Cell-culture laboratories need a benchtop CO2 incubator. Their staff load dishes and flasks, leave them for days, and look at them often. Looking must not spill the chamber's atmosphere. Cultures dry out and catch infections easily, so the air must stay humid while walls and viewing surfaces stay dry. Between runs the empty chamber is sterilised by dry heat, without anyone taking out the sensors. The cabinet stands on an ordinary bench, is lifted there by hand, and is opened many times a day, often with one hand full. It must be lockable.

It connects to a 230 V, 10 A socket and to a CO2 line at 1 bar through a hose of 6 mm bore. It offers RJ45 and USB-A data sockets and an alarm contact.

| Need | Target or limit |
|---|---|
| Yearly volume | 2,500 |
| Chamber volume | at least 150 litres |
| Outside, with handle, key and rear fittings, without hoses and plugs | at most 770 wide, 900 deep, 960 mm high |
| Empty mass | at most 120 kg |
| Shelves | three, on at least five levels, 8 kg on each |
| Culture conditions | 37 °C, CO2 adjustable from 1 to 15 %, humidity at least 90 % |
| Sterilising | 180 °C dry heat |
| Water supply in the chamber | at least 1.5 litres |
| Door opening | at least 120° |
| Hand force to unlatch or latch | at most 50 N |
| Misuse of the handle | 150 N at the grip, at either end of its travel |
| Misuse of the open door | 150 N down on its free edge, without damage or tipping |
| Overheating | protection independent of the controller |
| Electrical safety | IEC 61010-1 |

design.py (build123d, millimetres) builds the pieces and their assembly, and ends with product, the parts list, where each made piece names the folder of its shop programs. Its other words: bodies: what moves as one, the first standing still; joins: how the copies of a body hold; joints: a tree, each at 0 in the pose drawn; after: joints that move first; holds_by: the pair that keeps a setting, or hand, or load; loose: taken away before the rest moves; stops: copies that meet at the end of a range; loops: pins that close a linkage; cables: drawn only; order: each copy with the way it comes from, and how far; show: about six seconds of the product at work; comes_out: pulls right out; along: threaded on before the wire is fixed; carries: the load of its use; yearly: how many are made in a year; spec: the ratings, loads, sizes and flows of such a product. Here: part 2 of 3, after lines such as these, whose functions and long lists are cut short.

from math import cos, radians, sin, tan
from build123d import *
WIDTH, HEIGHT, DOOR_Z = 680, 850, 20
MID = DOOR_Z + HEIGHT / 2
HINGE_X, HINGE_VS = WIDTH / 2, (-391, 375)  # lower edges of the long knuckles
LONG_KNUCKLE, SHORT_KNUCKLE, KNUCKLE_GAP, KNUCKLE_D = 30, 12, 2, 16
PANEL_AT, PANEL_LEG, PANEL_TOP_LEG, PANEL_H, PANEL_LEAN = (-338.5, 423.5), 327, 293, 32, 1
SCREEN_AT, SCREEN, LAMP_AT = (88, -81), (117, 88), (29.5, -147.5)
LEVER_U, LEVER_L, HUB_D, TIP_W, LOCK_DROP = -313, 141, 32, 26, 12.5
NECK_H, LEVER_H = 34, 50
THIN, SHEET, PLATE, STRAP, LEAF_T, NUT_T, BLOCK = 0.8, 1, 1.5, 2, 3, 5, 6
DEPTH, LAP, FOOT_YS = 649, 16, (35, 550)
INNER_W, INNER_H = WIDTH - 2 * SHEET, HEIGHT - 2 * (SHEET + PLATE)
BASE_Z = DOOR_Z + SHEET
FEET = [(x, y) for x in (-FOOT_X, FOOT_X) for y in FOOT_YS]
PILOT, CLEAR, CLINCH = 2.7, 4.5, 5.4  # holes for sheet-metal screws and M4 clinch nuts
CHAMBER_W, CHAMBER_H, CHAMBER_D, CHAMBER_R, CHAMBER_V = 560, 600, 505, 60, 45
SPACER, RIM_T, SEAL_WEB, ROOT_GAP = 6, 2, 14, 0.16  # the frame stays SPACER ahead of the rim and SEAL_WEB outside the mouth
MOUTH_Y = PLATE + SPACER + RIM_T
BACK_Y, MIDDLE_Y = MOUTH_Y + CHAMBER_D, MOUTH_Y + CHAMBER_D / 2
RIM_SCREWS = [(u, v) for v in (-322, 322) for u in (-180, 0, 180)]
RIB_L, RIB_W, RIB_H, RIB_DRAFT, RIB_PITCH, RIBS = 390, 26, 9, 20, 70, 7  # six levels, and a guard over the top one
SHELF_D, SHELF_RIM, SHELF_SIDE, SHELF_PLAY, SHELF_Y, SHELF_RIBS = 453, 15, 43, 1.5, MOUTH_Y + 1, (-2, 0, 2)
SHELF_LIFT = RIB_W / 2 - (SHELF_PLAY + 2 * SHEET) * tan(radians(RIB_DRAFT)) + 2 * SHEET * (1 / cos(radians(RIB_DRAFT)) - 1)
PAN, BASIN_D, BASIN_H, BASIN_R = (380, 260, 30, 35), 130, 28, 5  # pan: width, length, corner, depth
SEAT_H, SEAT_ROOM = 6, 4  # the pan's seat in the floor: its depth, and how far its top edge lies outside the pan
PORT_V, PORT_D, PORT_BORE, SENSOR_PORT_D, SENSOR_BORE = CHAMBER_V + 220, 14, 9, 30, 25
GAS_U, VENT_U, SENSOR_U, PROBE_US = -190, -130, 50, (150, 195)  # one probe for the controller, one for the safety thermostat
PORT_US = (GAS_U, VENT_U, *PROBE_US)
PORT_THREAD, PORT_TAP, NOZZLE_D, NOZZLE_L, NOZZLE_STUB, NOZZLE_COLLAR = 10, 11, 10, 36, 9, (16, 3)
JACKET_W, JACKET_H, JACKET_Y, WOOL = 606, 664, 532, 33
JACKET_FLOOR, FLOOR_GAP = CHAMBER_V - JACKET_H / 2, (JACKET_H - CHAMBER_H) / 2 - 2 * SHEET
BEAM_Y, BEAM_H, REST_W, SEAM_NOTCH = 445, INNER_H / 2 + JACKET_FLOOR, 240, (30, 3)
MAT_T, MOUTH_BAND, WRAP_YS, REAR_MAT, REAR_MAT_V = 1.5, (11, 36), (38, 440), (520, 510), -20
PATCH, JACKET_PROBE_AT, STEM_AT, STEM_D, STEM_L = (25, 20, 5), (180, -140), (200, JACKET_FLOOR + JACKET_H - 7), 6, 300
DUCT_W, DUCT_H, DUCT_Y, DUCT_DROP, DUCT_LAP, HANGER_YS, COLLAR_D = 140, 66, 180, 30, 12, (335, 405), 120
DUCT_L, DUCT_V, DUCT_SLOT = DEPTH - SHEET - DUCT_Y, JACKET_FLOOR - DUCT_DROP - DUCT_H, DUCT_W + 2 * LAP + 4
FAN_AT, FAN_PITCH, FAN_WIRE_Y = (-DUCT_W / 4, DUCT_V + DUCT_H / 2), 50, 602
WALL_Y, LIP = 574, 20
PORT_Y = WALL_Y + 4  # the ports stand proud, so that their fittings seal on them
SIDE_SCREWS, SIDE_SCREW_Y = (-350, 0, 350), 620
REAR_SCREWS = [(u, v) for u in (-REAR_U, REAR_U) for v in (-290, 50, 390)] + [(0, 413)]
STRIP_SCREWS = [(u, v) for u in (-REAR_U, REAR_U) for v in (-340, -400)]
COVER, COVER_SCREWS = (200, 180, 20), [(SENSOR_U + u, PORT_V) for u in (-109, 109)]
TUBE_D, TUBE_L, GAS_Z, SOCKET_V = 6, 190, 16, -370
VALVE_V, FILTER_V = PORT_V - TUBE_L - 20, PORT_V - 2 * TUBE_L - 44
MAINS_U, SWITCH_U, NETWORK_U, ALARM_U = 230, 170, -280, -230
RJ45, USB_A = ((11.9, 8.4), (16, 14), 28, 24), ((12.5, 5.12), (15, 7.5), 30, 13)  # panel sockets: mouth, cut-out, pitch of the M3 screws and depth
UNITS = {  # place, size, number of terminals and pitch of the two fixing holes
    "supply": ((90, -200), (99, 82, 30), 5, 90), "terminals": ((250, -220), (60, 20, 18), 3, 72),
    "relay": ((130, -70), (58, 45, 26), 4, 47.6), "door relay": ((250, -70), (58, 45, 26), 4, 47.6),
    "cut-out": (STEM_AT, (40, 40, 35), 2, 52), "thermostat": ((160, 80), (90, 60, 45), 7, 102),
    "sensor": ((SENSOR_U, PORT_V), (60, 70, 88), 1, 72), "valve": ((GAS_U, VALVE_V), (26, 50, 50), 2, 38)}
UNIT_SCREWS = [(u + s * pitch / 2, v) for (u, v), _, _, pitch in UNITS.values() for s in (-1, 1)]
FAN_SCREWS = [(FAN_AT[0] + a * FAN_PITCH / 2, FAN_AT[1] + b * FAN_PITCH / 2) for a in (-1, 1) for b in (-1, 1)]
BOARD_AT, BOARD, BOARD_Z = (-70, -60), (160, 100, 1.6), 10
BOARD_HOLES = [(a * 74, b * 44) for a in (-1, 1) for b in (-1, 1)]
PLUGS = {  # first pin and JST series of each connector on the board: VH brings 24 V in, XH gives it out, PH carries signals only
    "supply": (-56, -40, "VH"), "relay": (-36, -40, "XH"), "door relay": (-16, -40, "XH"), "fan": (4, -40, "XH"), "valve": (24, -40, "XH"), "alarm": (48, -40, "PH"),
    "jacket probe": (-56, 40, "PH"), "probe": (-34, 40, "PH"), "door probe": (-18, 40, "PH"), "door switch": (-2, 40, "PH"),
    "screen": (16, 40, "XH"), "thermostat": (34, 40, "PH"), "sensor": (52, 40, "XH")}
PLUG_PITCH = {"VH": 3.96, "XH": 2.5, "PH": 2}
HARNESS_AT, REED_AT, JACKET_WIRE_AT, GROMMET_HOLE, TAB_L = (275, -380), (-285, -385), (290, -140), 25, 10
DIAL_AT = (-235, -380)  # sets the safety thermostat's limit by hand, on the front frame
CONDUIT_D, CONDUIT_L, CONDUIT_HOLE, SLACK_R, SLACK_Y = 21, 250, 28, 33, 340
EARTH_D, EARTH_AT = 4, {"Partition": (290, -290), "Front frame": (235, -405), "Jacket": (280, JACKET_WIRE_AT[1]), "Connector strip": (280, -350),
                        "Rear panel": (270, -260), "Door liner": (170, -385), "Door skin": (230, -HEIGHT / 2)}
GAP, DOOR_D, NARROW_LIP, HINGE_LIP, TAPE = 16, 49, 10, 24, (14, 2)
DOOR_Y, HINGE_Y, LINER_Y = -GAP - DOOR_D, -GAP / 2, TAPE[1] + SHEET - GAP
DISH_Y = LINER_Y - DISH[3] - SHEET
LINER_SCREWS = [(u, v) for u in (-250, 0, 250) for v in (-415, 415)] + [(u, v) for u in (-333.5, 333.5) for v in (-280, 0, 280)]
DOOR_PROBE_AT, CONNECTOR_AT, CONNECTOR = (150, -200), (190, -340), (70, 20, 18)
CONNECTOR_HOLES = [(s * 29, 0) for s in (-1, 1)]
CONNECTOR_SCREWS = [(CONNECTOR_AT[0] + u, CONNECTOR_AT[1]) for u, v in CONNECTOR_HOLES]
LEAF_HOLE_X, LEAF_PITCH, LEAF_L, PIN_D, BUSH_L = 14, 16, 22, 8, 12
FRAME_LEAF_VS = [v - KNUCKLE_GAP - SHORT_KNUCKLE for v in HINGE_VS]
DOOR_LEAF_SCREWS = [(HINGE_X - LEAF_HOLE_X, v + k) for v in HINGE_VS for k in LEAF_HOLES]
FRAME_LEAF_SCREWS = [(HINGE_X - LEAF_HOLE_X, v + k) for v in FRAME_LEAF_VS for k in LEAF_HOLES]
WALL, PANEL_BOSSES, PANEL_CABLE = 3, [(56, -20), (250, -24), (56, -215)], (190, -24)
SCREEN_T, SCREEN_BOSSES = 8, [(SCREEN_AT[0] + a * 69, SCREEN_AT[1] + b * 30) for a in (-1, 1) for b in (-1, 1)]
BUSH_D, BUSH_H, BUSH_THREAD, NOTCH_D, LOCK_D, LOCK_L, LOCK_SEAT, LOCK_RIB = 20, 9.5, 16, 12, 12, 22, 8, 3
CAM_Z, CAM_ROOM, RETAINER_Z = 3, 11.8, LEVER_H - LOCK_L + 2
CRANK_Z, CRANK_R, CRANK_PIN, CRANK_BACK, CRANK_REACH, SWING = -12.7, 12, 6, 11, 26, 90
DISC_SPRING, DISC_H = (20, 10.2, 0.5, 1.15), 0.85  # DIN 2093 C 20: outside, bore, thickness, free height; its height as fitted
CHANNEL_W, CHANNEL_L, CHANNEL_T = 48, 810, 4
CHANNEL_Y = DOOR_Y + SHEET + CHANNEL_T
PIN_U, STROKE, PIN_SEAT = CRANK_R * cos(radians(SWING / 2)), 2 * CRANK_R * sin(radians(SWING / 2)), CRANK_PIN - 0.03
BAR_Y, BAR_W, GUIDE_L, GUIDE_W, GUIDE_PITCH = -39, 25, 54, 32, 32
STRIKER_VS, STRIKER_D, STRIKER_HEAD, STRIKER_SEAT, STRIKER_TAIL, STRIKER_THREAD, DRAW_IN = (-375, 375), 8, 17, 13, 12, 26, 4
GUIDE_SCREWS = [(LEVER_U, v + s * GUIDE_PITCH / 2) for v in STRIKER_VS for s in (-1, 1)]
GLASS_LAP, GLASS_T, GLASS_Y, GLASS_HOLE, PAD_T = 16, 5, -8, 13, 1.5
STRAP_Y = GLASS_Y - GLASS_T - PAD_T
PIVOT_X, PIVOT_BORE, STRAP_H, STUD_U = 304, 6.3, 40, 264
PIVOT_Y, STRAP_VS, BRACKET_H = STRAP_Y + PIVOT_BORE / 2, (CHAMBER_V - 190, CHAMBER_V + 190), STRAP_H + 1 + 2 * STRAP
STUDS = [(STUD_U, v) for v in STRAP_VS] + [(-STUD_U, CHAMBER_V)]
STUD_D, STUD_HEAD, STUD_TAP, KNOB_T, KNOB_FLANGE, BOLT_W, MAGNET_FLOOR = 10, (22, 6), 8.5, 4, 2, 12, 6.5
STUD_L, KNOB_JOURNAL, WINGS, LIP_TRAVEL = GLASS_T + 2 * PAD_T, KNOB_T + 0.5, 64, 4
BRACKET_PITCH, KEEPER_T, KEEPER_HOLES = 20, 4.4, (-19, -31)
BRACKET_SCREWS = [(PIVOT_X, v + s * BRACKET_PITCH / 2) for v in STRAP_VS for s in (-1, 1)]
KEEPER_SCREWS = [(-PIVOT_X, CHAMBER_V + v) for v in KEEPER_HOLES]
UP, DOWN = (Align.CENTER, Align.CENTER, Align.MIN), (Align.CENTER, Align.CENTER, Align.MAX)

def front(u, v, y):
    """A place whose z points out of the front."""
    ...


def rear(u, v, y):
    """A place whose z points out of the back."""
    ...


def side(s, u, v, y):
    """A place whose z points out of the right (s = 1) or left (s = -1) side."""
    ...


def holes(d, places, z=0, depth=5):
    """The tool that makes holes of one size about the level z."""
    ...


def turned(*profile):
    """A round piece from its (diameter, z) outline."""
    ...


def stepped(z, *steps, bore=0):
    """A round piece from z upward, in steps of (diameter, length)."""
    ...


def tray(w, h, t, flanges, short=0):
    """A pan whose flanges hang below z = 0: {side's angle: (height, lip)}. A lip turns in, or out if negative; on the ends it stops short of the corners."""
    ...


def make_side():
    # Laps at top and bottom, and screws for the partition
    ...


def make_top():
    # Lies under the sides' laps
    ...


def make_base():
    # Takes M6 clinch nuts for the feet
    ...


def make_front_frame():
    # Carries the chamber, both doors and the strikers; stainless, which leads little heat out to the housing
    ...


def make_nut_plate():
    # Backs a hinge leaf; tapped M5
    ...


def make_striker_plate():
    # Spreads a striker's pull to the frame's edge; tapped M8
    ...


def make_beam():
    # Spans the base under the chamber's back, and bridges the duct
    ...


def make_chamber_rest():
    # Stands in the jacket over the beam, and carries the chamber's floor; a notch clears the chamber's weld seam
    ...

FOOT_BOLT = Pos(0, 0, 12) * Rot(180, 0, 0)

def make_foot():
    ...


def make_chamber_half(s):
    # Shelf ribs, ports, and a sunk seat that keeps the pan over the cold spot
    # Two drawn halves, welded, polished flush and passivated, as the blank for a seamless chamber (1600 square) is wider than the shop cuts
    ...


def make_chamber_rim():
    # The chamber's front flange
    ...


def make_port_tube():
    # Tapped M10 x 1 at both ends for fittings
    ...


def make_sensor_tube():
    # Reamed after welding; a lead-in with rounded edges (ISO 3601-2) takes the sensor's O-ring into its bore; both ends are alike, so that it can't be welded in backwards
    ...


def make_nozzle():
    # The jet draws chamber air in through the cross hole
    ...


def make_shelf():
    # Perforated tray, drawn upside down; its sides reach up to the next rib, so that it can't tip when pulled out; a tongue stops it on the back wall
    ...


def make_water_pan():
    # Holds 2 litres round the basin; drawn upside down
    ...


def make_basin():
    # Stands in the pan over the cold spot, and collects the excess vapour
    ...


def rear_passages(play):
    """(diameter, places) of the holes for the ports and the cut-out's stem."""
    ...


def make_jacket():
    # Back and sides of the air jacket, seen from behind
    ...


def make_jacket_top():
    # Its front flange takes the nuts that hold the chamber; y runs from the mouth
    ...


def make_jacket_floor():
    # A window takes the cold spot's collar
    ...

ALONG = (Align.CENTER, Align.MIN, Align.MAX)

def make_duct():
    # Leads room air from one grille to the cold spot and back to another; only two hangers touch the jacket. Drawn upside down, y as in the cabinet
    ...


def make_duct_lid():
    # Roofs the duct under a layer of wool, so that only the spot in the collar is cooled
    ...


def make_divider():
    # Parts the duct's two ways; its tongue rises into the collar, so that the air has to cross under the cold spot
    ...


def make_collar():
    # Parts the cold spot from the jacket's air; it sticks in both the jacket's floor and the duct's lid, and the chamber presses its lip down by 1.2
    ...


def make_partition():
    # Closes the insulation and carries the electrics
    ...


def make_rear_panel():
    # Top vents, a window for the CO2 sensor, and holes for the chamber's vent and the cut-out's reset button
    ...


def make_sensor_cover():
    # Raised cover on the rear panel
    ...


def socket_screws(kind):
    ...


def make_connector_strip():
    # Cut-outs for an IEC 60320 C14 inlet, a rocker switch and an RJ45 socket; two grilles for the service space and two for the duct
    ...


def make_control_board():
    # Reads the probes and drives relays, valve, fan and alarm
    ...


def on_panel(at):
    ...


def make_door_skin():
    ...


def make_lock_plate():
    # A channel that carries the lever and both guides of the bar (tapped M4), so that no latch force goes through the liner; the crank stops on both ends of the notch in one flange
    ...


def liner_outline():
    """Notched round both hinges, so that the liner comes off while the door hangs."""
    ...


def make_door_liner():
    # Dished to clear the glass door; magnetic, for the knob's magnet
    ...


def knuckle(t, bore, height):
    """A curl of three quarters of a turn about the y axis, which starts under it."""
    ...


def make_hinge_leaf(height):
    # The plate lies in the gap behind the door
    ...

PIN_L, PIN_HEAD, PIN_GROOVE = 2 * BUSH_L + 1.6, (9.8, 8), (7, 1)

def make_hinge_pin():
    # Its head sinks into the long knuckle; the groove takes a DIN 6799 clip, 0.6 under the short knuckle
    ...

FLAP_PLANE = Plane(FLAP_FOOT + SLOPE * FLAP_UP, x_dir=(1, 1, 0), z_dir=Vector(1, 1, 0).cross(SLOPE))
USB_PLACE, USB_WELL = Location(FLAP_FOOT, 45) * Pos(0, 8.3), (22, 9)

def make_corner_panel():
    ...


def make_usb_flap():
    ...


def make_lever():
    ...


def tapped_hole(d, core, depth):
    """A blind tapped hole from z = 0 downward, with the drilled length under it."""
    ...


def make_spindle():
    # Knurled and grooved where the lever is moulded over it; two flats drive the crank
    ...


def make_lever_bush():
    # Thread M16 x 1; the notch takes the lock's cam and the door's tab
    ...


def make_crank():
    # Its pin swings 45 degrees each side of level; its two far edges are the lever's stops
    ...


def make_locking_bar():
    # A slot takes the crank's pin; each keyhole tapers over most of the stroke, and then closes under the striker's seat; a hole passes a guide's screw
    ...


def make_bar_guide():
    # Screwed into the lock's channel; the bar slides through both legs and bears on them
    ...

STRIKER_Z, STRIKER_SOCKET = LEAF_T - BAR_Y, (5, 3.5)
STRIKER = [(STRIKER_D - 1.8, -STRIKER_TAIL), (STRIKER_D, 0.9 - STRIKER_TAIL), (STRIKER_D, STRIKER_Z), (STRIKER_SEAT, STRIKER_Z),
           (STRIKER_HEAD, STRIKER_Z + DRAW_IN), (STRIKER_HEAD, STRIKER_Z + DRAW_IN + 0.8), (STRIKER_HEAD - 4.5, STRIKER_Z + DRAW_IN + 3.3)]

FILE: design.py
def make_striker():
    # Thread M8; the cone under its head catches the door from further out than the gasket holds it
    with BuildPart() as part:
        add(turned((0, STRIKER[0][1]), *STRIKER, (0, STRIKER[-1][1])))
        add(Pos(0, 0, STRIKER[-1][1] - STRIKER_SOCKET[1]) * hexagon(*STRIKER_SOCKET), mode=Mode.SUBTRACT)
    return part.part

# ---- Glass door

def make_glass_bracket():
    # Its two ears carry the pivot
    with BuildPart() as part:
        add(tray(14, BRACKET_H, STRAP, {a: (7 - PIVOT_Y, 0) for a in (90, 270)}))
        fillet(part.edges().filter_by(Axis.Y).group_by(Axis.Z)[0], 6.9)
        add(holes(CLEAR, [(0, s * BRACKET_PITCH / 2) for s in (-1, 1)]), mode=Mode.SUBTRACT)
        with Locations(Location((0, 0, PIVOT_Y), (90, 0, 0))):
            Hole(PIVOT_BORE / 2)
    return part.part


def make_glass_strap():
    # Clamps the pane against a stud
    reach = PIVOT_X - STUD_U
    with BuildPart() as part:
        with BuildSketch(Plane.XY.offset(-PIVOT_BORE / 2)) as plan:
            Rectangle(reach + 14, STRAP_H, align=(Align.MAX, Align.CENTER))
            fillet(plan.vertices().group_by(Axis.X)[0], 12)
        extrude(amount=-STRAP)
        add(Pos(0, -STRAP_H / 2) * knuckle(STRAP, PIVOT_BORE, STRAP_H))
        add(holes(5.5, [(-reach, 0)], -PIVOT_BORE / 2), mode=Mode.SUBTRACT)
    return part.part


def make_glass_stud():
    # Passes the pane from inside, and sets the pads' squeeze by its length; tapped M5
    with BuildPart() as part:
        add(stepped(-STUD_HEAD[1], STUD_HEAD, (STUD_D, STUD_L)))
        chamfer(part.edges().group_by(Axis.Z)[0] + part.edges().group_by(Axis.Z)[-1], 0.5)
        add(Pos(0, 0, STUD_L) * tapped_hole(5, 4.2, STUD_TAP), mode=Mode.SUBTRACT)
    return part.part


def make_glass_pad():
    # Lines and seals a hole in the pane; 0.4 thicker and 0.3 tighter than it sits
    return stepped(-GLASS_T / 2, (GLASS_HOLE, GLASS_T / 2), (STUD_HEAD[0], PAD_T + 0.4), bore=STUD_D - 0.3)


def make_knob_bush():
    # Screwed tight against its stud, it clamps the pane and leaves the knob free to turn
    return stepped(-KNOB_FLANGE, (STUD_HEAD[0], KNOB_FLANGE), (STUD_D, KNOB_JOURNAL), bore=5.5)


def make_knob():
    # A disc with the bolt, two wings for the fingers and a well for the magnet; it bears on its bush, clear of the pane
    reach, high = PIVOT_X - STUD_U + 6, 17
    with BuildPart() as part:
        with BuildSketch():
            Circle(20)
            with Locations((-reach / 2, 0)):
                RectangleRounded(reach, BOLT_W, 3)
            SlotOverall(WINGS + 1, 8, rotation=90)
        extrude(amount=KNOB_T, taper=1)
        with BuildSketch(Plane.XY.offset(KNOB_T)):
            Circle(14)
            SlotOverall(WINGS, 3.5, rotation=90)
        extrude(amount=high - KNOB_T, taper=1)
        fillet(part.edges().group_by(Axis.Z)[-1], 0.8)
        with BuildSketch(Plane.YZ.offset(-reach)):
            Polygon((-BOLT_W / 2, KNOB_T - 1.8), (0, KNOB_T), (-BOLT_W / 2, KNOB_T), align=None)
        extrude(amount=reach / 2, dir=(1, 0, 0), mode=Mode.SUBTRACT)  # the bolt's lead-in
        add(turned((0, 0), (STUD_D + 0.3, 0), (STUD_D + 0.3, KNOB_T), (22, KNOB_T), (22.6, high), (0, high)), mode=Mode.SUBTRACT)
    return part.part


KEEPER_Z = KNOB_FLANGE + KNOB_T - STRAP_Y
KEEPER_UNDER = [(-38, 0), (-BOLT_W / 2 - 0.3, 0), (-BOLT_W / 2, KEEPER_Z), (8, KEEPER_Z), (19, KEEPER_Z + 2), (26, KEEPER_Z + 5)]


def make_keeper():
    # The bolt rides under the ramp and stops on the post
    t = KEEPER_T
    with BuildPart() as part:
        with BuildSketch(Plane.YZ) as profile:
            Polygon(*KEEPER_UNDER, (25.8, KEEPER_Z + 8), (18, KEEPER_Z + 1.5 + t), (8, KEEPER_Z + t), (-10, KEEPER_Z + t), (-10.6, t), (-37.9, t), align=None)
            fillet([v for v in profile.vertices() if -11 < v.X < -9], 3)
        extrude(amount=10, both=True)
        with BuildSketch():
            Rectangle(13, 100)
        extrude(amount=2 * KEEPER_Z, taper=1, mode=Mode.INTERSECT)
        add(holes(CLEAR, [(0, v) for v in KEEPER_HOLES]), mode=Mode.SUBTRACT)
    return part.part



def screw(d, length, head_d, head_h):
    return turned((0, -length), (0.77 * d, -length), (d, 0.12 * d - length), (d, 0), (head_d, 0), (head_d, 0.35 * head_h), (0.85 * head_d, 0.75 * head_h), (0.5 * head_d, head_h), (0, head_h))


def tapping_screw(d, length):
    return turned((0, -length), (0.2 * d, -length), (d, 0.8 * d - length), (d, 0), (1.9 * d, 0), (1.9 * d, 0.45 * d), (1.25 * d, 0.83 * d), (0, 0.83 * d))


def hexagon(across, height, bore=0):
    with BuildPart() as part:
        with BuildSketch():
            RegularPolygon(across / 2, 6, major_radius=False)
            if bore:
                Circle(bore / 2, mode=Mode.SUBTRACT)
        extrude(amount=height)
    return part.part


def make_foot_bolt():
    return hexagon(10, 4) + stepped(-16, (6, 16))


def e_clip(groove, outside, t):
    return stepped(0, (outside, t), bore=groove) - Pos(outside / 2, 0) * Box(outside, 0.8 * groove, 3 * t)


def make_bowed_washer():
    # Drawn free, 0.3 higher than it sits
    with BuildPart() as part:
        with BuildSketch(Plane.XZ):
            with Locations((0, -75)):
                Circle(75)
                Circle(74.8, mode=Mode.SUBTRACT)
        extrude(amount=10, both=True)
        add(stepped(-2, (19, 3), bore=10.5), mode=Mode.INTERSECT)
    return part.part


def make_disc_spring():
    # Drawn free, 0.3 higher than it sits; it presses with about 200 N
    outside, bore, t, high = DISC_SPRING
    return turned((outside, 0), (outside, t), (bore, high), (bore, high - t))


def grommet(t):
    return stepped(-t - 2, (GROMMET_HOLE + 3, 2), (GROMMET_HOLE, t), (GROMMET_HOLE + 3, 2), bore=GROMMET_HOLE - 5)


def cable_tie(bore):
    return stepped(0, (bore + 2.6, 4.8), bore=bore) + Pos(0, bore / 2 + 3.6) * Box(7, 5.5, 4.8, align=UP)


def make_conduit_guide():
    # The conduit slides through its flared bore
    d, bore = CONDUIT_HOLE - 0.1, CONDUIT_D + 1.5
    return turned((bore + 4, 2), (d + 4, 2), (d + 4, 0), (d, 0), (d, -PLATE), (d + 1.1, -PLATE), (d - 1.5, -16), (bore, -16), (bore, -4))


def gasket(section):
    """A profile joined into a ring; its x runs outward from the chamber's wall, its y to the back."""
    path = RectangleRounded(CHAMBER_W, CHAMBER_H, CHAMBER_R).wire()
    return sweep(Plane((CHAMBER_W / 2, 0, 0), x_dir=(1, 0, 0), z_dir=(0, 1, 0)) * section, path)


def make_inner_gasket():
    # A hollow body, bedded on the chamber's rim and flush with its wall, keeps the frame's edge away from the chamber's air; the glass lays its soft lip over
    tip = GLASS_Y - LIP_TRAVEL
    with BuildSketch() as section:
        with Locations((0, -2)):
            Rectangle(SEAL_WEB, 2 + PLATE + SPACER, align=Align.MIN)
        offset(amount=-1.3, mode=Mode.SUBTRACT)
        with Locations((SEAL_WEB, -1.3), (SEAL_WEB, PLATE)):
            Rectangle(2.5, 1.3, align=Align.MIN)
        Polygon((0, -2), (9, tip), (10, tip + 1), (2.7, -2), align=None)
    return gasket(section.sketch)


def make_outer_gasket():
    # A hollow profile with a wall of 0.8, which the frame presses in by 3
    high = 3 - LINER_Y
    with BuildSketch() as section:
        with Locations((43.5, high / 2)):
            Rectangle(11, high)
            fillet(section.vertices().group_by(Axis.Y)[-1], 5.4)
            SlotOverall(high - 1.6, 9.4, rotation=90, mode=Mode.SUBTRACT)
    return gasket(section.sketch)


def make_glass():
    with BuildPart() as part:
        with BuildSketch():
            RectangleRounded(CHAMBER_W + 2 * GLASS_LAP, CHAMBER_H + 2 * GLASS_LAP, CHAMBER_R + GLASS_LAP)
        extrude(amount=GLASS_T)
        add(holes(GLASS_HOLE, [(u, v - CHAMBER_V) for u, v in STUDS], depth=10) + holes(8, [(0, 0)], depth=10), mode=Mode.SUBTRACT)
    return part.part


def make_wrap(y0, y1, gap=0):
    # A heater mat bonded round the outside of the jacket; a gap in its floor passes the duct's hangers
    with BuildPart() as part:
        with BuildSketch(Plane.XY.offset(-y0)):
            RectangleRounded(JACKET_W + 2 * MAT_T, JACKET_H + 2 * MAT_T, MAT_T)
            Rectangle(JACKET_W, JACKET_H, mode=Mode.SUBTRACT)
            if gap:
                Rectangle(gap, JACKET_H, align=(Align.CENTER, Align.MAX), mode=Mode.SUBTRACT)
        extrude(amount=y0 - y1)
    return part.part


def make_door_heater():
    return extrude(RectangleRounded(CHAMBER_W, CHAMBER_H, CHAMBER_R), MAT_T)


def make_liner_tape():
    # Keeps the heated liner off the door's skin
    band = liner_outline() - offset(liner_outline(), -TAPE[0])
    return extrude(band, TAPE[1], dir=(0, 0, 1)) - holes(CLEAR, LINER_SCREWS)


WOOL_Y, WOOL_END = PLATE + 3, JACKET_Y + WOOL


def make_hood_wool():
    # Reaches the frame; notched for the upper striker and hinge, and grooved for the heaters' leads
    with BuildPart() as part:
        Box(JACKET_W + 2 * WOOL, JACKET_H + WOOL, WOOL_END - WOOL_Y, align=ALONG)
        Box(JACKET_W + 2 * MAT_T, JACKET_H + MAT_T, DEPTH, align=ALONG, mode=Mode.SUBTRACT)
        with Locations((0, JACKET_H)), GridLocations(JACKET_W + WOOL, 0, 2, 1):
            Box(WOOL + 4, 90, 10, align=DOWN, mode=Mode.SUBTRACT)
        with Locations((JACKET_W / 2, JACKET_WIRE_AT[1] - JACKET_FLOOR, -LIP)):
            Box(12, 30, DEPTH, align=DOWN, mode=Mode.SUBTRACT)
    return part.part


def make_floor_wool(y0, y1):
    # With channels for the duct and the wires
    with BuildPart() as part:
        with Locations((0, 0, -y0)):
            Box(JACKET_W + 2 * WOOL, BEAM_H - MAT_T, y1 - y0, align=ALONG)
        with GridLocations(JACKET_W, 0, 2, 1):
            Box(216, 180, 2 * DEPTH, mode=Mode.SUBTRACT)
        Box(JACKET_W, PLATE, LAP, align=ALONG, mode=Mode.SUBTRACT)
        with Locations((0, INNER_H / 2 + DUCT_V, 1 - DUCT_Y)):
            Box(DUCT_W + 1, BEAM_H, DEPTH, align=ALONG, mode=Mode.SUBTRACT)
    return part.part

def make_rear_wool():
    with BuildPart() as part:
        Box(JACKET_W, JACKET_H, WOOL - MAT_T, align=DOWN)
        for d, places in (*rear_passages(0), (60, [JACKET_WIRE_AT])):
            add(holes(d, [(u, v - CHAMBER_V) for u, v in places], depth=2 * WOOL), mode=Mode.SUBTRACT)
        with Locations((JACKET_PROBE_AT[0], JACKET_PROBE_AT[1] - CHAMBER_V)):
            Box(*PATCH, align=DOWN, mode=Mode.SUBTRACT)
    return part.part


def make_duct_wool():
    # Slit, so that it slides in past the divider's tongue
    with BuildPart() as part:
        with Locations((0, DUCT_Y + 2)):
            Box(DUCT_W - 6 * THIN, WALL_Y - DUCT_Y - 4, DUCT_DROP - THIN, align=ALONG)
        Box(3, MIDDLE_Y, DUCT_DROP, align=ALONG, mode=Mode.SUBTRACT)
        add(holes(COLLAR_D + 1, [(0, MIDDLE_Y)], depth=DUCT_H), mode=Mode.SUBTRACT)
    return part.part


def make_door_wool():
    # Backs the dish up to the lock's channel; cut away for the crank, a screw, the USB socket and the probe
    with BuildPart() as part:
        with Locations((14, CHAMBER_V - 10)):
            Box(602, 690, 25, align=DOWN)
        add(holes(80, [(LEVER_U, 0)], depth=DOOR_D) + holes(10, map(on_panel, PANEL_BOSSES)), mode=Mode.SUBTRACT)
        with Locations(Pos(PANEL_AT) * USB_PLACE):
            Box(40, 12, USB_A[3], align=DOWN, mode=Mode.SUBTRACT)
        with Locations((*DOOR_PROBE_AT, DOOR_Y + SHEET - DISH_Y + MAT_T)):
            Box(*PATCH, align=UP, mode=Mode.SUBTRACT)
    return part.part


def poles(name):
    _, (w, h, d), count, _ = UNITS[name]
    return [(w / (count + 1) * (k + 1) - w / 2, 7 - h / 2, d) for k in range(count)]


def unit(name, *more):
    """An electrical unit: a case with its terminals, and two fixing holes in ears or recesses."""
    _, (w, h, d), _, pitch = UNITS[name]
    with BuildPart() as part:
        Box(w, h, d, align=UP)
        with Locations((0, 0, 2)), GridLocations(pitch + 1, 0, 2, 1):
            Box(11, 12, d, align=UP, mode=Mode.SUBTRACT)
        Box(max(w, pitch + 10), 14, 2, align=UP)
        add(holes(5.5 if name == "sensor" else CLEAR, [(s * pitch / 2, 0) for s in (-1, 1)]), mode=Mode.SUBTRACT)
        with Locations(poles(name)):
            Cylinder(2.5, 3, align=UP)
        for shape in more:
            add(shape)
    return part.part


def tube_sockets(half):
    """A straight passage along y, with a push-in socket 12 from the middle on each side."""
    return Rot(90, 0, 0) * stepped(-half, (TUBE_D, half - 12), (4, 24), (TUBE_D, half - 12))


def make_gas_elbow():
    z = WALL_Y + GAS_Z - PORT_Y
    with BuildPart() as part:
        add(stepped(-8, (PORT_THREAD, 8), (12, z + 6)) + hexagon(14, 5))
        add(Pos(0, 0, z) * Rot(90, 0, 0) * stepped(0, (11, 21)))
        add(Pos(0, 0, z) * Rot(90, 0, 0) * stepped(0, (4, 8), (TUBE_D, 13)) + stepped(-8, (5, z + 10)), mode=Mode.SUBTRACT)
    return part.part


def make_inlet_tube():
    drop, reach = FILTER_V - 12 - SOCKET_V, DEPTH - WALL_Y - GAS_Z - 5
    with BuildPart() as part:
        with BuildLine():
            FilletPolyline((0, 0, 0), (0, -drop, 0), (0, -drop, reach), radius=30)
        with BuildSketch(Plane.XZ):
            Circle(TUBE_D / 2)
            Circle(2, mode=Mode.SUBTRACT)
        sweep()
    return part.part


def make_fan():
    with BuildPart() as part:
        with BuildSketch():
            RectangleRounded(60, 60, 4)
            Circle(28, mode=Mode.SUBTRACT)
            Circle(13)
            with PolarLocations(20, 4):
                Rectangle(18, 3)
            with GridLocations(FAN_PITCH, FAN_PITCH, 2, 2):
                Circle(1.7, mode=Mode.SUBTRACT)
        extrude(amount=25)
    return part.part


def socket(w, h, depth, mouth):
    """A snap-in panel socket for sheet of 1: bezel, barbs and mouth."""
    with BuildPart() as part:
        Box(w + 3, h + 3, 2, align=UP)
        Box(w, h, depth, align=DOWN)
        with BuildSketch(Plane.XY.offset(-SHEET)):
            Rectangle(w / 2, h + 1.2)
        extrude(amount=3, dir=(0, 0, -1), taper=15)
        if mouth:
            Box(*mouth, mode=Mode.SUBTRACT)
    return part.part


def panel_socket(kind):
    """A data socket that is screwed on behind a sheet, whose outer face is z = 0."""
    mouth, (w, h), pitch, depth = kind
    with BuildPart() as part:
        Box(w - 0.4, h - 0.4, SHEET, align=DOWN)
        with Locations((0, 0, -SHEET)):
            Box(pitch + 8, h + 3, 6, align=DOWN)
            Box(w + 3, h + 3, depth, align=DOWN)
        Box(*mouth, 20, mode=Mode.SUBTRACT)
        add(holes(3, socket_screws(kind), depth=10), mode=Mode.SUBTRACT)
    return part.part


def make_screen():
    with BuildPart() as part:
        Box(SCREEN[0] + 10, SCREEN[1] + 10, SCREEN_T, align=UP)
        Box(SCREEN[0] + 31, SCREEN[1] - 10, 2, align=DOWN)
        Box(SCREEN[0] - 20, SCREEN[1] - 20, 10, align=DOWN)
        add(holes(3.8, [(u - SCREEN_AT[0], v - SCREEN_AT[1]) for u, v in SCREEN_BOSSES]), mode=Mode.SUBTRACT)
    return part.part


def make_lock_body():
    # A rib keeps it from turning, and a sprung retainer catches behind a ledge in the lever
    with BuildPart() as part:
        add(stepped(-LOCK_L, (LOCK_D - 0.9, LOCK_L - LOCK_SEAT + 0.5), (LOCK_D - 0.1, LOCK_SEAT - 0.5), (14, 0.5), bore=8))
        with Locations((0, -LOCK_D / 2)):
            Box(2, 1.6, LOCK_RIB - 0.2, align=DOWN)
        with BuildSketch(Plane.YZ):
            Polygon((-5, -LOCK_L), (-5, 2 - LOCK_L), (-6.3, 2 - LOCK_L), (-5.5, -LOCK_L), align=None)
        extrude(amount=1.5, both=True)
    return part.part


def make_lock_plug():
    # The cam's flat faces the bush while the lever is free
    with BuildPart() as part:
        add(stepped(CAM_Z - LEVER_H, (NOTCH_D - 1, 5), (4, LEVER_H - LOCK_L - 10), (9, 1.95), (7.9, LOCK_L + 0.6), (9.9, 0.45)))
        with Locations((0, 2, CAM_Z + 5 - LEVER_H)):
            Box(NOTCH_D, NOTCH_D, 5, align=(Align.CENTER, Align.MIN, Align.MAX), mode=Mode.SUBTRACT)
        Box(2, 6, 36, mode=Mode.SUBTRACT)
    return part.part


def make_key():
    with BuildPart() as part:
        with BuildSketch(Plane.YZ):
            with Locations((0, -5)):
                Rectangle(6, 26)
            with Locations((0, 16)):
                RectangleRounded(25, 20, 8)
            with Locations((0, 20)):
                Circle(2.5, mode=Mode.SUBTRACT)
        extrude(amount=1, both=True)
        with Locations((0, 0, 10)):
            Sphere(5, rotation=(0, 90, 0))
    return part.part


PAN_Z = MID + CHAMBER_V - CHAMBER_H / 2 - SEAT_H
SHELF_ZS = [MID + CHAMBER_V + k * RIB_PITCH + SHELF_LIFT for k in SHELF_RIBS]
ON_WALL = {name: rear(*at, WALL_Y) for name, (at, *_) in UNITS.items()}
ON_BOARD, ON_PANEL, ON_LEVER = rear(*BOARD_AT, WALL_Y - SHEET + BOARD_Z), front(*PANEL_AT, DOOR_Y), front(LEVER_U, 0, DOOR_Y)
ON_LOCK, ON_KNOB = ON_LEVER * Pos(0, -LOCK_DROP, LEVER_H), front(*STUDS[2], STRAP_Y - KNOB_FLANGE)
FLIP, OVER, REAR_Y = Rot(180, 0, 0), Rot(0, 180, 0), DEPTH + SHEET
ON_USB, ON_NETWORK, ON_CONNECTOR = ON_PANEL * USB_PLACE, rear(NETWORK_U, SOCKET_V, REAR_Y), front(*CONNECTOR_AT, LINER_Y - SHEET)
# Each sheet's earth stud: its place on the face that takes the tab, and the gauge
EARTHS = {name: (place(*EARTH_AT[name], y), t) for name, place, y, t in (
    ("Partition", rear, WALL_Y, SHEET), ("Front frame", rear, PLATE, PLATE), ("Jacket", rear, JACKET_Y, SHEET),
    ("Connector strip", front, DEPTH, SHEET), ("Rear panel", front, DEPTH, SHEET), ("Door liner", front, LINER_Y - SHEET, SHEET))}
EARTHS["Door skin"] = Pos(EARTH_AT["Door skin"][0], DOOR_Y + DOOR_D / 2, DOOR_Z + SHEET), SHEET

if __name__ == "__main__":
    st35, st42, m4x6, m5x8 = tapping_screw(3.5, 9.5), tapping_screw(4.2, 13), screw(4, 6, 7.6, 2.2), screw(5, 8, 9.5, 2.75)
    m3x6, m5x10, patch = screw(3, 6, 5.6, 2.4), screw(5, 10, 9.5, 2.75), Box(*PATCH, align=UP)
    clinch_nut = stepped(-0.9, (CLINCH, 0.9), (7.9, 2), bore=4)
    shelf, pad, bush = make_shelf(), make_glass_pad(), stepped(0, (15, 1), (10.08, BUSH_L - 1), bore=PIN_D)
    assembly = Compound(children=[
        Pos(0, DEPTH / 2, BASE_Z + PLATE) * make_base(),  # Base-1
        *[side(s, WIDTH / 2, 0, DEPTH / 2) * make_side() for s in (-1, 1)],  # Side
        Pos(0, DEPTH / 2, DOOR_Z + HEIGHT - SHEET) * make_top(),  # Top-1
        front(0, 0, 0) * make_front_frame(),  # Front frame-1
        *[front(HINGE_X - LEAF_HOLE_X, v, PLATE) * make_nut_plate() for v in FRAME_LEAF_VS],  # Nut plate
        *[front(HINGE_X - LEAF_HOLE_X, v, -GAP - SHEET - NUT_T) * make_nut_plate() for v in HINGE_VS],  # Nut plate
        *[front(LEVER_U, v, PLATE) * make_striker_plate() for v in STRIKER_VS],  # Striker plate
        front(0, JACKET_FLOOR, BEAM_Y) * make_beam(),  # Beam-1
        *[rear(*at, PLATE) * clinch_nut for at in BRACKET_SCREWS + KEEPER_SCREWS],  # Frame nut
        *[Pos(*at, BASE_Z + PLATE) * stepped(-0.9, (8.7, 0.9), (11, 4), bore=6) for at in FEET],  # Foot nut
        *[Pos(at) * make_foot() for at in FEET],  # Foot
        *[Pos(at) * FOOT_BOLT * make_foot_bolt() for at in FEET],  # Foot bolt
        side(-1, 0, CHAMBER_V, MOUTH_Y) * make_chamber_half(-1),  # Chamber left-1
        side(1, 0, CHAMBER_V, MOUTH_Y) * make_chamber_half(1),  # Chamber right-1
        front(0, CHAMBER_V, MOUTH_Y - RIM_T) * make_chamber_rim(),  # Chamber rim-1
        *[rear(u, PORT_V, BACK_Y) * make_port_tube() for u in PORT_US],  # Port tube
        rear(SENSOR_U, PORT_V, BACK_Y) * make_sensor_tube(),  # Sensor tube-1
        front(0, CHAMBER_V, 0) * make_inner_gasket(),  # Inner gasket-1
        *[rear(u, CHAMBER_V + v, PLATE) * stepped(0, (10, SPACER), bore=CLEAR) for u, v in RIM_SCREWS],  # Spacer
        *[front(u, CHAMBER_V + v, 0) * screw(4, 16, 7.6, 2.2) for u, v in RIM_SCREWS],  # Rim screw
        *[rear(u, CHAMBER_V + v, MOUTH_Y + SHEET) * clinch_nut for u, v in RIM_SCREWS],  # Jacket nut
        rear(0, CHAMBER_V, JACKET_Y) * make_jacket(),  # Jacket-1
        Pos(0, MOUTH_Y, MID + JACKET_FLOOR + JACKET_H) * make_jacket_top(),  # Jacket top-1
        Pos(0, MOUTH_Y, MID + JACKET_FLOOR) * OVER * make_jacket_floor(),  # Jacket floor-1
        Pos(0, 0, MID + DUCT_V) * OVER * make_duct(),  # Duct-1
        Pos(LAP / 2, 0, MID + DUCT_V + THIN) * OVER * make_divider(),  # Divider-1
        Pos(0, 0, MID + DUCT_V + DUCT_H) * OVER * make_duct_lid(),  # Duct lid-1
        Pos(0, 0, MID + JACKET_FLOOR) * make_duct_wool(),  # Duct wool-1
        Pos(0, MIDDLE_Y, MID + JACKET_FLOOR + SHEET) * make_collar(),  # Collar-1
        front(0, JACKET_FLOOR + SHEET + FLOOR_GAP / 2, BEAM_Y) * make_chamber_rest(),  # Chamber rest-1
        front(0, CHAMBER_V, 0) * make_wrap(*WRAP_YS, gap=DUCT_SLOT + 4),  # Heater-1
        front(0, CHAMBER_V, 0) * make_wrap(*MOUTH_BAND),  # Mouth heater-1
        rear(0, REAR_MAT_V, JACKET_Y) * Box(*REAR_MAT, MAT_T, align=UP),  # Rear heater-1
        rear(*JACKET_PROBE_AT, JACKET_Y + MAT_T) * patch,  # Jacket probe-1
        front(0, JACKET_FLOOR, WOOL_Y) * make_hood_wool(),  # Hood wool-1
        front(0, -INNER_H / 2, 0) * make_floor_wool(WOOL_Y, BEAM_Y - 1),  # Floor wool-1
        front(0, -INNER_H / 2, 0) * make_floor_wool(BEAM_Y + LIP, WOOL_END),  # Tail wool-1
        front(0, CHAMBER_V, JACKET_Y + MAT_T) * make_rear_wool(),  # Rear wool-1
        front(0, 0, WALL_Y - SHEET) * make_partition(),  # Partition-1
        *[side(s, WIDTH / 2, v, SIDE_SCREW_Y) * st35 for s in (-1, 1) for v in SIDE_SCREWS],  # Side screw
        ON_WALL["supply"] * unit("supply"),  # Power supply-1
        ON_WALL["terminals"] * unit("terminals"),  # Terminal block-1
        *[ON_WALL[name] * unit(name) for name in ("relay", "door relay")],  # Relay
        ON_WALL["cut-out"] * unit("cut-out", stepped(-STEM_L, (STEM_D, STEM_L + DEPTH - WALL_Y - 2))),  # Thermal cut-out-1
        ON_WALL["thermostat"] * unit("thermostat"),  # Safety thermostat-1
        ON_WALL["sensor"] * unit("sensor", stepped(-100, (SENSOR_BORE - 0.3, 50), (SENSOR_BORE - 4, 3.4), (SENSOR_BORE - 0.3, 46.6))),  # CO2 sensor-1
        ON_WALL["sensor"] * Pos(0, 0, -48.3) * Torus(11.75, 1.25),  # Sensor seal-1
        ON_WALL["valve"] * (unit("valve") - Pos(0, 0, GAS_Z) * tube_sockets(25)),  # Gas valve-1
        *[rear(*at, WALL_Y + 2) * st35 for at in UNIT_SCREWS],  # Unit screw
        front(*FAN_AT, DEPTH) * make_fan(),  # Fan-1
        *[rear(*at, REAR_Y) * st42 for at in FAN_SCREWS],  # Fan screw
        ON_BOARD * make_control_board(),  # Control board-1
        *[ON_BOARD * Pos(*at, -BOARD_Z) * stepped(0, (4.2, BOARD_Z), bore=3) for at in BOARD_HOLES],  # Standoff
        *[ON_BOARD * Pos(*at, BOARD[2]) * m3x6 for at in BOARD_HOLES],  # Board screw
        *[at * Pos(0, 0, -t) * stepped(0, (EARTH_D, 10)) for at, t in EARTHS.values()],  # Earth stud
        *[at * (Pos(4, 0) * Box(2 * TAB_L, 10, 1.5, align=UP) - Cylinder(2.15, 5)) for at, t in EARTHS.values()],  # Earth tab
        *[at * Pos(0, 0, 1.5) * stepped(0, (8, 0.5), bore=4.3) for at, t in EARTHS.values()],  # Earth washer
        *[at * Pos(0, 0, 2) * hexagon(7, 3.2, EARTH_D) for at, t in EARTHS.values()],  # Earth nut
        *[rear(*at, WALL_Y) * grommet(SHEET) for at in (HARNESS_AT, REED_AT, JACKET_WIRE_AT)],  # Grommet
        *[at * grommet(SHEET) for at in (side(-1, DUCT_W / 2, FAN_AT[1], FAN_WIRE_Y), rear(*HARNESS_AT, LINER_Y), ON_PANEL * Pos(PANEL_CABLE))],  # Grommet
        *[front(*at, BEAM_Y) * grommet(PLATE) for at in (HARNESS_AT, REED_AT)],  # Frame grommet
        front(*HARNESS_AT, 0) * make_conduit_guide(),  # Conduit guide-1
        rear(*HARNESS_AT, BEAM_Y + PLATE + 2) * cable_tie(12.4),  # Cable tie-1
        front(*HARNESS_AT, LINER_Y - SHEET - 2) * cable_tie(CONDUIT_D),  # Conduit tie-1
        front(*REED_AT, 0) * (stepped(-25, (8, 25)) + hexagon(11, 2)),  # Door switch-1

        rear(*REED_AT, PLATE) * hexagon(13, 4, 8),  # Switch nut-1
        rear(*REED_AT, LINER_Y) * stepped(0, (15, 8)),  # Switch magnet-1
        front(*DIAL_AT, 0) * stepped(-18, (12, 18), (26, 3), (18, 5)),  # Limit dial-1
        rear(*DIAL_AT, PLATE) * hexagon(18, 6, 12),  # Dial nut-1
        front(GAS_U, PORT_V, BACK_Y - 2) * make_nozzle(),  # Nozzle-1
        front(GAS_U, PORT_V, BACK_Y) * stepped(0, (NOZZLE_COLLAR[0], 2.4), bore=PORT_THREAD + 0.2),  # Nozzle washer-1
        rear(GAS_U, PORT_V, PORT_Y) * make_gas_elbow(),  # Gas elbow-1
        *[Pos(GAS_U, WALL_Y + GAS_Z, MID + v + 12) * stepped(0, (TUBE_D, TUBE_L), bore=4) for v in (VALVE_V, FILTER_V)],  # Gas tube
        rear(GAS_U, FILTER_V, WALL_Y + GAS_Z) * (Rot(90, 0, 0) * stepped(-25, (12, 14), (26, 22), (12, 14)) - tube_sockets(25)),  # Gas filter-1
        rear(GAS_U, FILTER_V - 12, WALL_Y + GAS_Z) * make_inlet_tube(),  # Inlet tube-1
        rear(GAS_U, SOCKET_V, REAR_Y) * (stepped(-18, (12, 18), (7, 22), bore=4) + hexagon(17, 4, 4) - stepped(-18, (TUBE_D, 12))),  # Gas inlet-1
        rear(VENT_U, PORT_V, PORT_Y) * (stepped(-8, (PORT_THREAD, 8), (8, REAR_Y - PORT_Y + 2), (12, 18), bore=5) + hexagon(14, 5, 5)),  # Vent filter-1
        *[rear(u, PORT_V, PORT_Y) * (stepped(-100, (5, 92), (PORT_THREAD, 8), (8, 18)) + hexagon(14, 6)) for u in PROBE_US],  # Chamber probe
        front(0, 0, DEPTH) * make_connector_strip(),  # Connector strip-1
        rear(MAINS_U, SOCKET_V, REAR_Y) * socket(27.3, 31.3, 45, (24, 16, 34)),  # Mains inlet-1
        rear(SWITCH_U, SOCKET_V, REAR_Y) * (socket(21.8, 29.8, 28, None) + Box(18, 24, 7, align=UP)),  # Mains switch-1
        ON_NETWORK * panel_socket(RJ45),  # Network socket-1
        *[place * Pos(at) * m3x6 for place, kind in ((ON_NETWORK, RJ45), (ON_USB, USB_A)) for at in socket_screws(kind)],  # Socket screw
        rear(ALARM_U, SOCKET_V, REAR_Y) * (stepped(-18, (12, 18), (16, 3), (12, 8)) - stepped(3, (8.2, 8))),  # Alarm socket-1
        *[front(u, SOCKET_V, DEPTH) * hexagon(18, 6, 12) for u in (GAS_U, ALARM_U)],  # Socket nut
        front(0, 0, DEPTH) * make_rear_panel(),  # Rear panel-1
        *[rear(*at, REAR_Y) * st35 for at in STRIP_SCREWS + REAR_SCREWS],  # Rear screw
        rear(SENSOR_U, PORT_V, REAR_Y + COVER[2]) * make_sensor_cover(),  # Sensor cover-1
        *[rear(*at, REAR_Y + SHEET) * st35 for at in COVER_SCREWS],  # Cover screw
        *[Pos(0, SHELF_Y + SHELF_D / 2, z) * FLIP * shelf for z in SHELF_ZS],  # Shelf
        Pos(0, MIDDLE_Y, PAN_Z + PAN[3] + THIN) * OVER * make_water_pan(),  # Water pan-1
        Pos(0, MIDDLE_Y, PAN_Z + 2 * THIN) * make_basin(),  # Basin-1
        *[rear(PIVOT_X, v, 0) * make_glass_bracket() for v in STRAP_VS],  # Glass bracket
        *[front(*at, -STRAP) * m4x6 for at in BRACKET_SCREWS],  # Bracket screw
        *[Pos(PIVOT_X, PIVOT_Y, MID + v + BRACKET_H / 2) * stepped(-50, (6, 3.7), (5, 0.8), (6, 45.5), (10, 2)) for v in STRAP_VS],  # Pivot pin
        *[Pos(PIVOT_X, PIVOT_Y, MID + v + BRACKET_H / 2 - 46.25) * e_clip(5, 11, 0.7) for v in STRAP_VS],  # Pivot clip
        front(-PIVOT_X, CHAMBER_V, 0) * make_keeper(),  # Keeper-1
        *[front(*at, -KEEPER_T) * screw(4, 8, 7.6, 2.2) for at in KEEPER_SCREWS],  # Keeper screw
        front(0, CHAMBER_V, GLASS_Y) * make_glass(),  # Glass-1
        front(0, CHAMBER_V, GLASS_Y) * stepped(-2, (9.5, 2), (8.2, GLASS_T), (14, 3)),  # Sampling plug-1
        *[rear(*at, GLASS_Y) * pad for at in STUDS],  # Glass pad
        *[front(*at, GLASS_Y - GLASS_T) * pad for at in STUDS],  # Glass pad
        *[front(*at, GLASS_Y + PAD_T) * make_glass_stud() for at in STUDS],  # Glass stud
        *[front(PIVOT_X, v, PIVOT_Y) * FLIP * make_glass_strap() for v in STRAP_VS],  # Glass strap
        *[front(*at, STRAP_Y - STRAP) * m5x8 for at in STUDS[:2]],  # Strap screw
        ON_KNOB * make_knob_bush(),  # Knob bush-1
        ON_KNOB * make_knob(),  # Knob-1
        ON_KNOB * Pos(0, 0, KNOB_JOURNAL) * make_bowed_washer(),  # Knob spring-1
        ON_KNOB * Pos(0, 0, KNOB_JOURNAL) * (stepped(0, (20, 15), bore=5.5) - stepped(MAGNET_FLOOR, (10.5, 15))),  # Knob magnet-1
        ON_KNOB * Pos(0, 0, KNOB_JOURNAL + MAGNET_FLOOR) * screw(5, 20, 9.5, 2.75),  # Knob screw-1
        *[front(LEVER_U, v, 0) * make_striker() for v in STRIKER_VS],  # Striker
        *[front(LEVER_U, v, 0) * hexagon(13, 6.8, 8) for v in STRIKER_VS],  # Striker nut
        *[front(HINGE_X, v, HINGE_Y) * make_hinge_leaf(SHORT_KNUCKLE) for v in FRAME_LEAF_VS],  # Frame leaf
        *[front(HINGE_X, v + LONG_KNUCKLE, HINGE_Y) * FLIP * make_hinge_leaf(LONG_KNUCKLE) for v in HINGE_VS],  # Door leaf
        *[front(*at, -LEAF_T) * m5x10 for at in FRAME_LEAF_SCREWS],  # Leaf screw
        *[rear(*at, LEAF_T - GAP) * m5x10 for at in DOOR_LEAF_SCREWS],  # Leaf screw
        *[Pos(HINGE_X, HINGE_Y, MID + v - 1) * turn * bush for turn in (FLIP, Rot()) for v in HINGE_VS],  # Hinge bush
        *[Pos(HINGE_X, HINGE_Y, MID + v + BUSH_L - 1) * make_hinge_pin() for v in HINGE_VS],  # Hinge pin
        *[Pos(HINGE_X, HINGE_Y, MID + v + BUSH_L - PIN_L - 1.95) * e_clip(7, 14, 0.9) for v in HINGE_VS],  # Hinge clip
        front(0, 0, DOOR_Y) * make_door_skin(),  # Door skin-1
        ON_LEVER * Pos(0, 0, -SHEET) * make_lock_plate(),  # Lock plate-1
        ON_PANEL * make_corner_panel(),  # Corner panel-1
        *[ON_PANEL * Pos(*at, -SHEET) * FLIP * st42 for at in PANEL_BOSSES],  # Panel screw
        ON_PANEL * Pos(*SCREEN_AT, PANEL_H - WALL - SCREEN_T) * make_screen(),  # Touch screen-1
        *[ON_PANEL * Pos(*at, PANEL_H - WALL - SCREEN_T - 2) * FLIP * st35 for at in SCREEN_BOSSES],  # Screen screw
        ON_PANEL * Pos(*LAMP_AT, PANEL_H - WALL - 1) * (stepped(0, (3.8, 1), (3, 2.66)) + Pos(0, 0, 3.66) * Sphere(1.5) + Box(3, 0.5, 4, align=DOWN)),  # Lamp-1
        ON_PANEL * FLAP_PLANE.location * make_usb_flap(),  # USB flap-1
        ON_USB * panel_socket(USB_A),  # USB socket-1
        ON_LEVER * make_lever(),  # Lever-1
        ON_LEVER * make_spindle(),  # Spindle-1
        ON_LOCK * make_lock_body(),  # Lock body-1
        ON_LOCK * make_lock_plug(),  # Lock plug-1
        ON_LOCK * make_key(),  # Key-1
        ON_LEVER * make_lever_bush(),  # Lever bush-1
        ON_LEVER * Pos(0, 0, -SHEET - CHANNEL_T) * FLIP * hexagon(24, 6, BUSH_THREAD),  # Bush nut-1
        ON_LEVER * Pos(0, 0, CRANK_Z) * make_disc_spring(),  # Lever spring-1
        ON_LEVER * Pos(0, 0, CRANK_Z) * make_crank(),  # Crank-1
        ON_LEVER * Pos(PIN_U, -STROKE / 2, CRANK_Z) * FLIP * stepped(0, (CRANK_PIN, 14)),  # Crank pin-1
        ON_LEVER * Pos(0, 0, CRANK_Z - BLOCK) * FLIP * (m5x8 + stepped(0, (11.8, 1))),  # Crank screw-1
        front(LEVER_U, 0, BAR_Y) * make_locking_bar(),  # Locking bar-1
        *[front(LEVER_U, v, CHANNEL_Y) * make_bar_guide() for v in STRIKER_VS],  # Bar guide
        *[rear(*at, CHANNEL_Y + STRAP) * screw(4, 5, 7.6, 2.2) for at in GUIDE_SCREWS],  # Guide screw
        front(0, 0, LINER_Y) * make_door_liner(),  # Door liner-1
        front(0, 0, LINER_Y - SHEET) * make_liner_tape(),  # Liner tape-1
        *[rear(*at, LINER_Y) * st35 for at in LINER_SCREWS + CONNECTOR_SCREWS],  # Liner screw
        ON_CONNECTOR * (Box(*CONNECTOR, align=UP) - holes(PILOT, CONNECTOR_HOLES, depth=12)),  # Door connector-1
        front(0, CHAMBER_V, DISH_Y) * make_door_heater(),  # Door heater-1
        front(*DOOR_PROBE_AT, DISH_Y - MAT_T) * patch,  # Door probe-1
        front(0, 0, DOOR_Y + SHEET) * make_door_wool(),  # Door wool-1
        front(0, CHAMBER_V, LINER_Y) * make_outer_gasket(),  # Outer gasket-1
    ])


def copies(name, last, first=1):
    return [f"{name}-{k}" for k in range(first, last + 1)]


def ones(*names):
    return [f"{name}-1" for name in names]


def made(name, material, finish, **more):
    return {name: {"folder": name.lower().replace(" ", "_"), "material": material, "finish": finish, **more}}


def bought(name, material, finish, grams, *threads):
    return {"bought": name, "material": material, "finish": finish, "grams": grams, "threads": list(threads)}


def thread(male, d, pitch, z0, z1, at=(0, 0)):
    return {"male": male, "d": d, "pitch": pitch, "from": [*at, z0], "to": [*at, z1]}


def point(place, *local):
    return list((place * Pos(*local)).position)


def put(names, way=None, travel=100):
    return {"put": names, "from": way, "travel": travel} if way else {"put": names}


def group(name, *steps):
    return {"group": name, "steps": list(steps)}


RIGHT, LEFT, BEHIND, AHEAD, ABOVE, BELOW = [1, 0, 0], [-1, 0, 0], [0, 1, 0], [0, -1, 0], [0, 0, 1], [0, 0, -1]
GREY, RED, STAINLESS, GALVANISED = "#d3d1d0 paint", "#e51912 plastic", "stainless steel 304", "galvanised steel DX51D"
BROWN, BLUE, EARTH, WHITE = "brown plastic", "blue plastic", "#7fae1e plastic", "white plastic"


# Wiring, with silicone insulation where it meets a heater
# An end is a terminal's place and the way in which the wire leaves it.
def pole(name, k):
    return point(ON_WALL[name], *poles(name)[k][:2], UNITS[name][1][2] + 3), BEHIND


def pin(name, k):
    x, y, series = PLUGS[name]
    return point(ON_BOARD, x + k * PLUG_PITCH[series], y, BOARD[2]), BEHIND


def tab(u, depth, du=0, dv=0):
    return point(rear(u + du, SOCKET_V + dv, REAR_Y - depth), 0, 0, 0), AHEAD


def against(way):
    return [-c for c in way]


def wire(finish, start, end, d=2.5):
    """A wire in the service space, which rises from its terminals and runs across behind the units."""
    (a, out), (b, back) = start, end
    across = Vector(b[0] - a[0], 0, b[2] - a[2])
    lead = across.normalized() * min(12, across.length / 3)
    level = WALL_Y + 62 if out == back == BEHIND else WALL_Y + 45 if AHEAD not in (out, back) else WALL_Y + 22
    run = [["cabinet", [p[0] + s * lead.X, level, p[2] + s * lead.Z], list(across.normalized())] for p, s in ((a, 1), (b, -1))]
    return {"d": d, "finish": finish, "through": [["cabinet", a, out], *run, ["cabinet", b, against(back)]]}


def onward(cable, body, *spots):
    return {**cable, "through": cable["through"] + [[body, *spot] for spot in spots]}


def forward(finish, start, u, v, y, d):
    """A wire from the service space through a grommet of the partition."""
    return onward(wire(finish, start, ([u, WALL_Y + 5, MID + v], BEHIND), d), "cabinet", ([u, y, MID + v], AHEAD))


def to_mat(finish, start, k, y):
    """A lead to a mat round the jacket, along the groove in the wool."""
    (u, v), side_u = JACKET_WIRE_AT, JACKET_W / 2 + MAT_T + 1.25
    return onward(forward(finish, start, u + 4, v + 2.6 * k, WALL_Y - 12, 2.5), "cabinet", *[([side_u, along, MID + v + 4 * k], AHEAD) for along in (JACKET_Y, y)])


def to_back(finish, start, k, u, y, d=2.5):
    """A lead to the mat or the probe on the jacket's back."""
    v = JACKET_WIRE_AT[1] + 2.6 * k
    return onward(forward(finish, start, JACKET_WIRE_AT[0] - 4, v, WALL_Y - 12, d), "cabinet", ([REAR_MAT[0] / 2 + 5, y + 5, MID + v], LEFT), ([u, y, MID + v], [-1, -0.3, 0]))


def to_fan(k):
    v = MID + FAN_AT[1] + 3 * k
    return onward(wire(WHITE, pin("fan", k), ([-DUCT_W / 2 - 15, FAN_WIRE_Y, v], LEFT), 1.4), "cabinet", ([-DUCT_W / 2 + 10, FAN_WIRE_Y, v], RIGHT), ([FAN_AT[0], DEPTH - 25, v], BEHIND))

def through_conduit(u, v):
    return [["cabinet", [u, y, MID + v], AHEAD] for y in (CONDUIT_L, 0)] + [["door", [u, y, MID + v], AHEAD] for y in (LINER_Y, LINER_Y - 12)]

def door_wire(finish, start, k, *inside, d=2.5):
    """A wire that goes on along the floor channel, round a slack loop and through the conduit into the door."""
    u, v = HARNESS_AT[0] + 4.2 * cos(radians(60 * k)), HARNESS_AT[1] + 4.2 * sin(radians(60 * k))
    loop = [([u - SLACK_R * (1 + way[1]), SLACK_Y + SLACK_R * way[0], MID + v + 14 - 3.5 * i], way) for i, way in enumerate((AHEAD, LEFT, BEHIND, RIGHT, AHEAD))]
    cable = onward(forward(finish, start, u, v, BEAM_Y + 12, d), "cabinet", ([u, BEAM_Y - 8, MID + v], AHEAD), *loop)
    cable["through"] += through_conduit(u, v)
    return onward(cable, "door", *inside)


def network_lead():
    """Passes under the duct."""
    cable, v = door_wire("grey plastic", tab(NETWORK_U, RJ45[3] + SHEET), 5, *to_screen(1), d=4), MID + DUCT_V - 15
    cable["through"][1:3] = [["cabinet", [u, WALL_Y + 22, v], RIGHT] for u in (NETWORK_U + 30, HARNESS_AT[0] - 30)]
    return cable
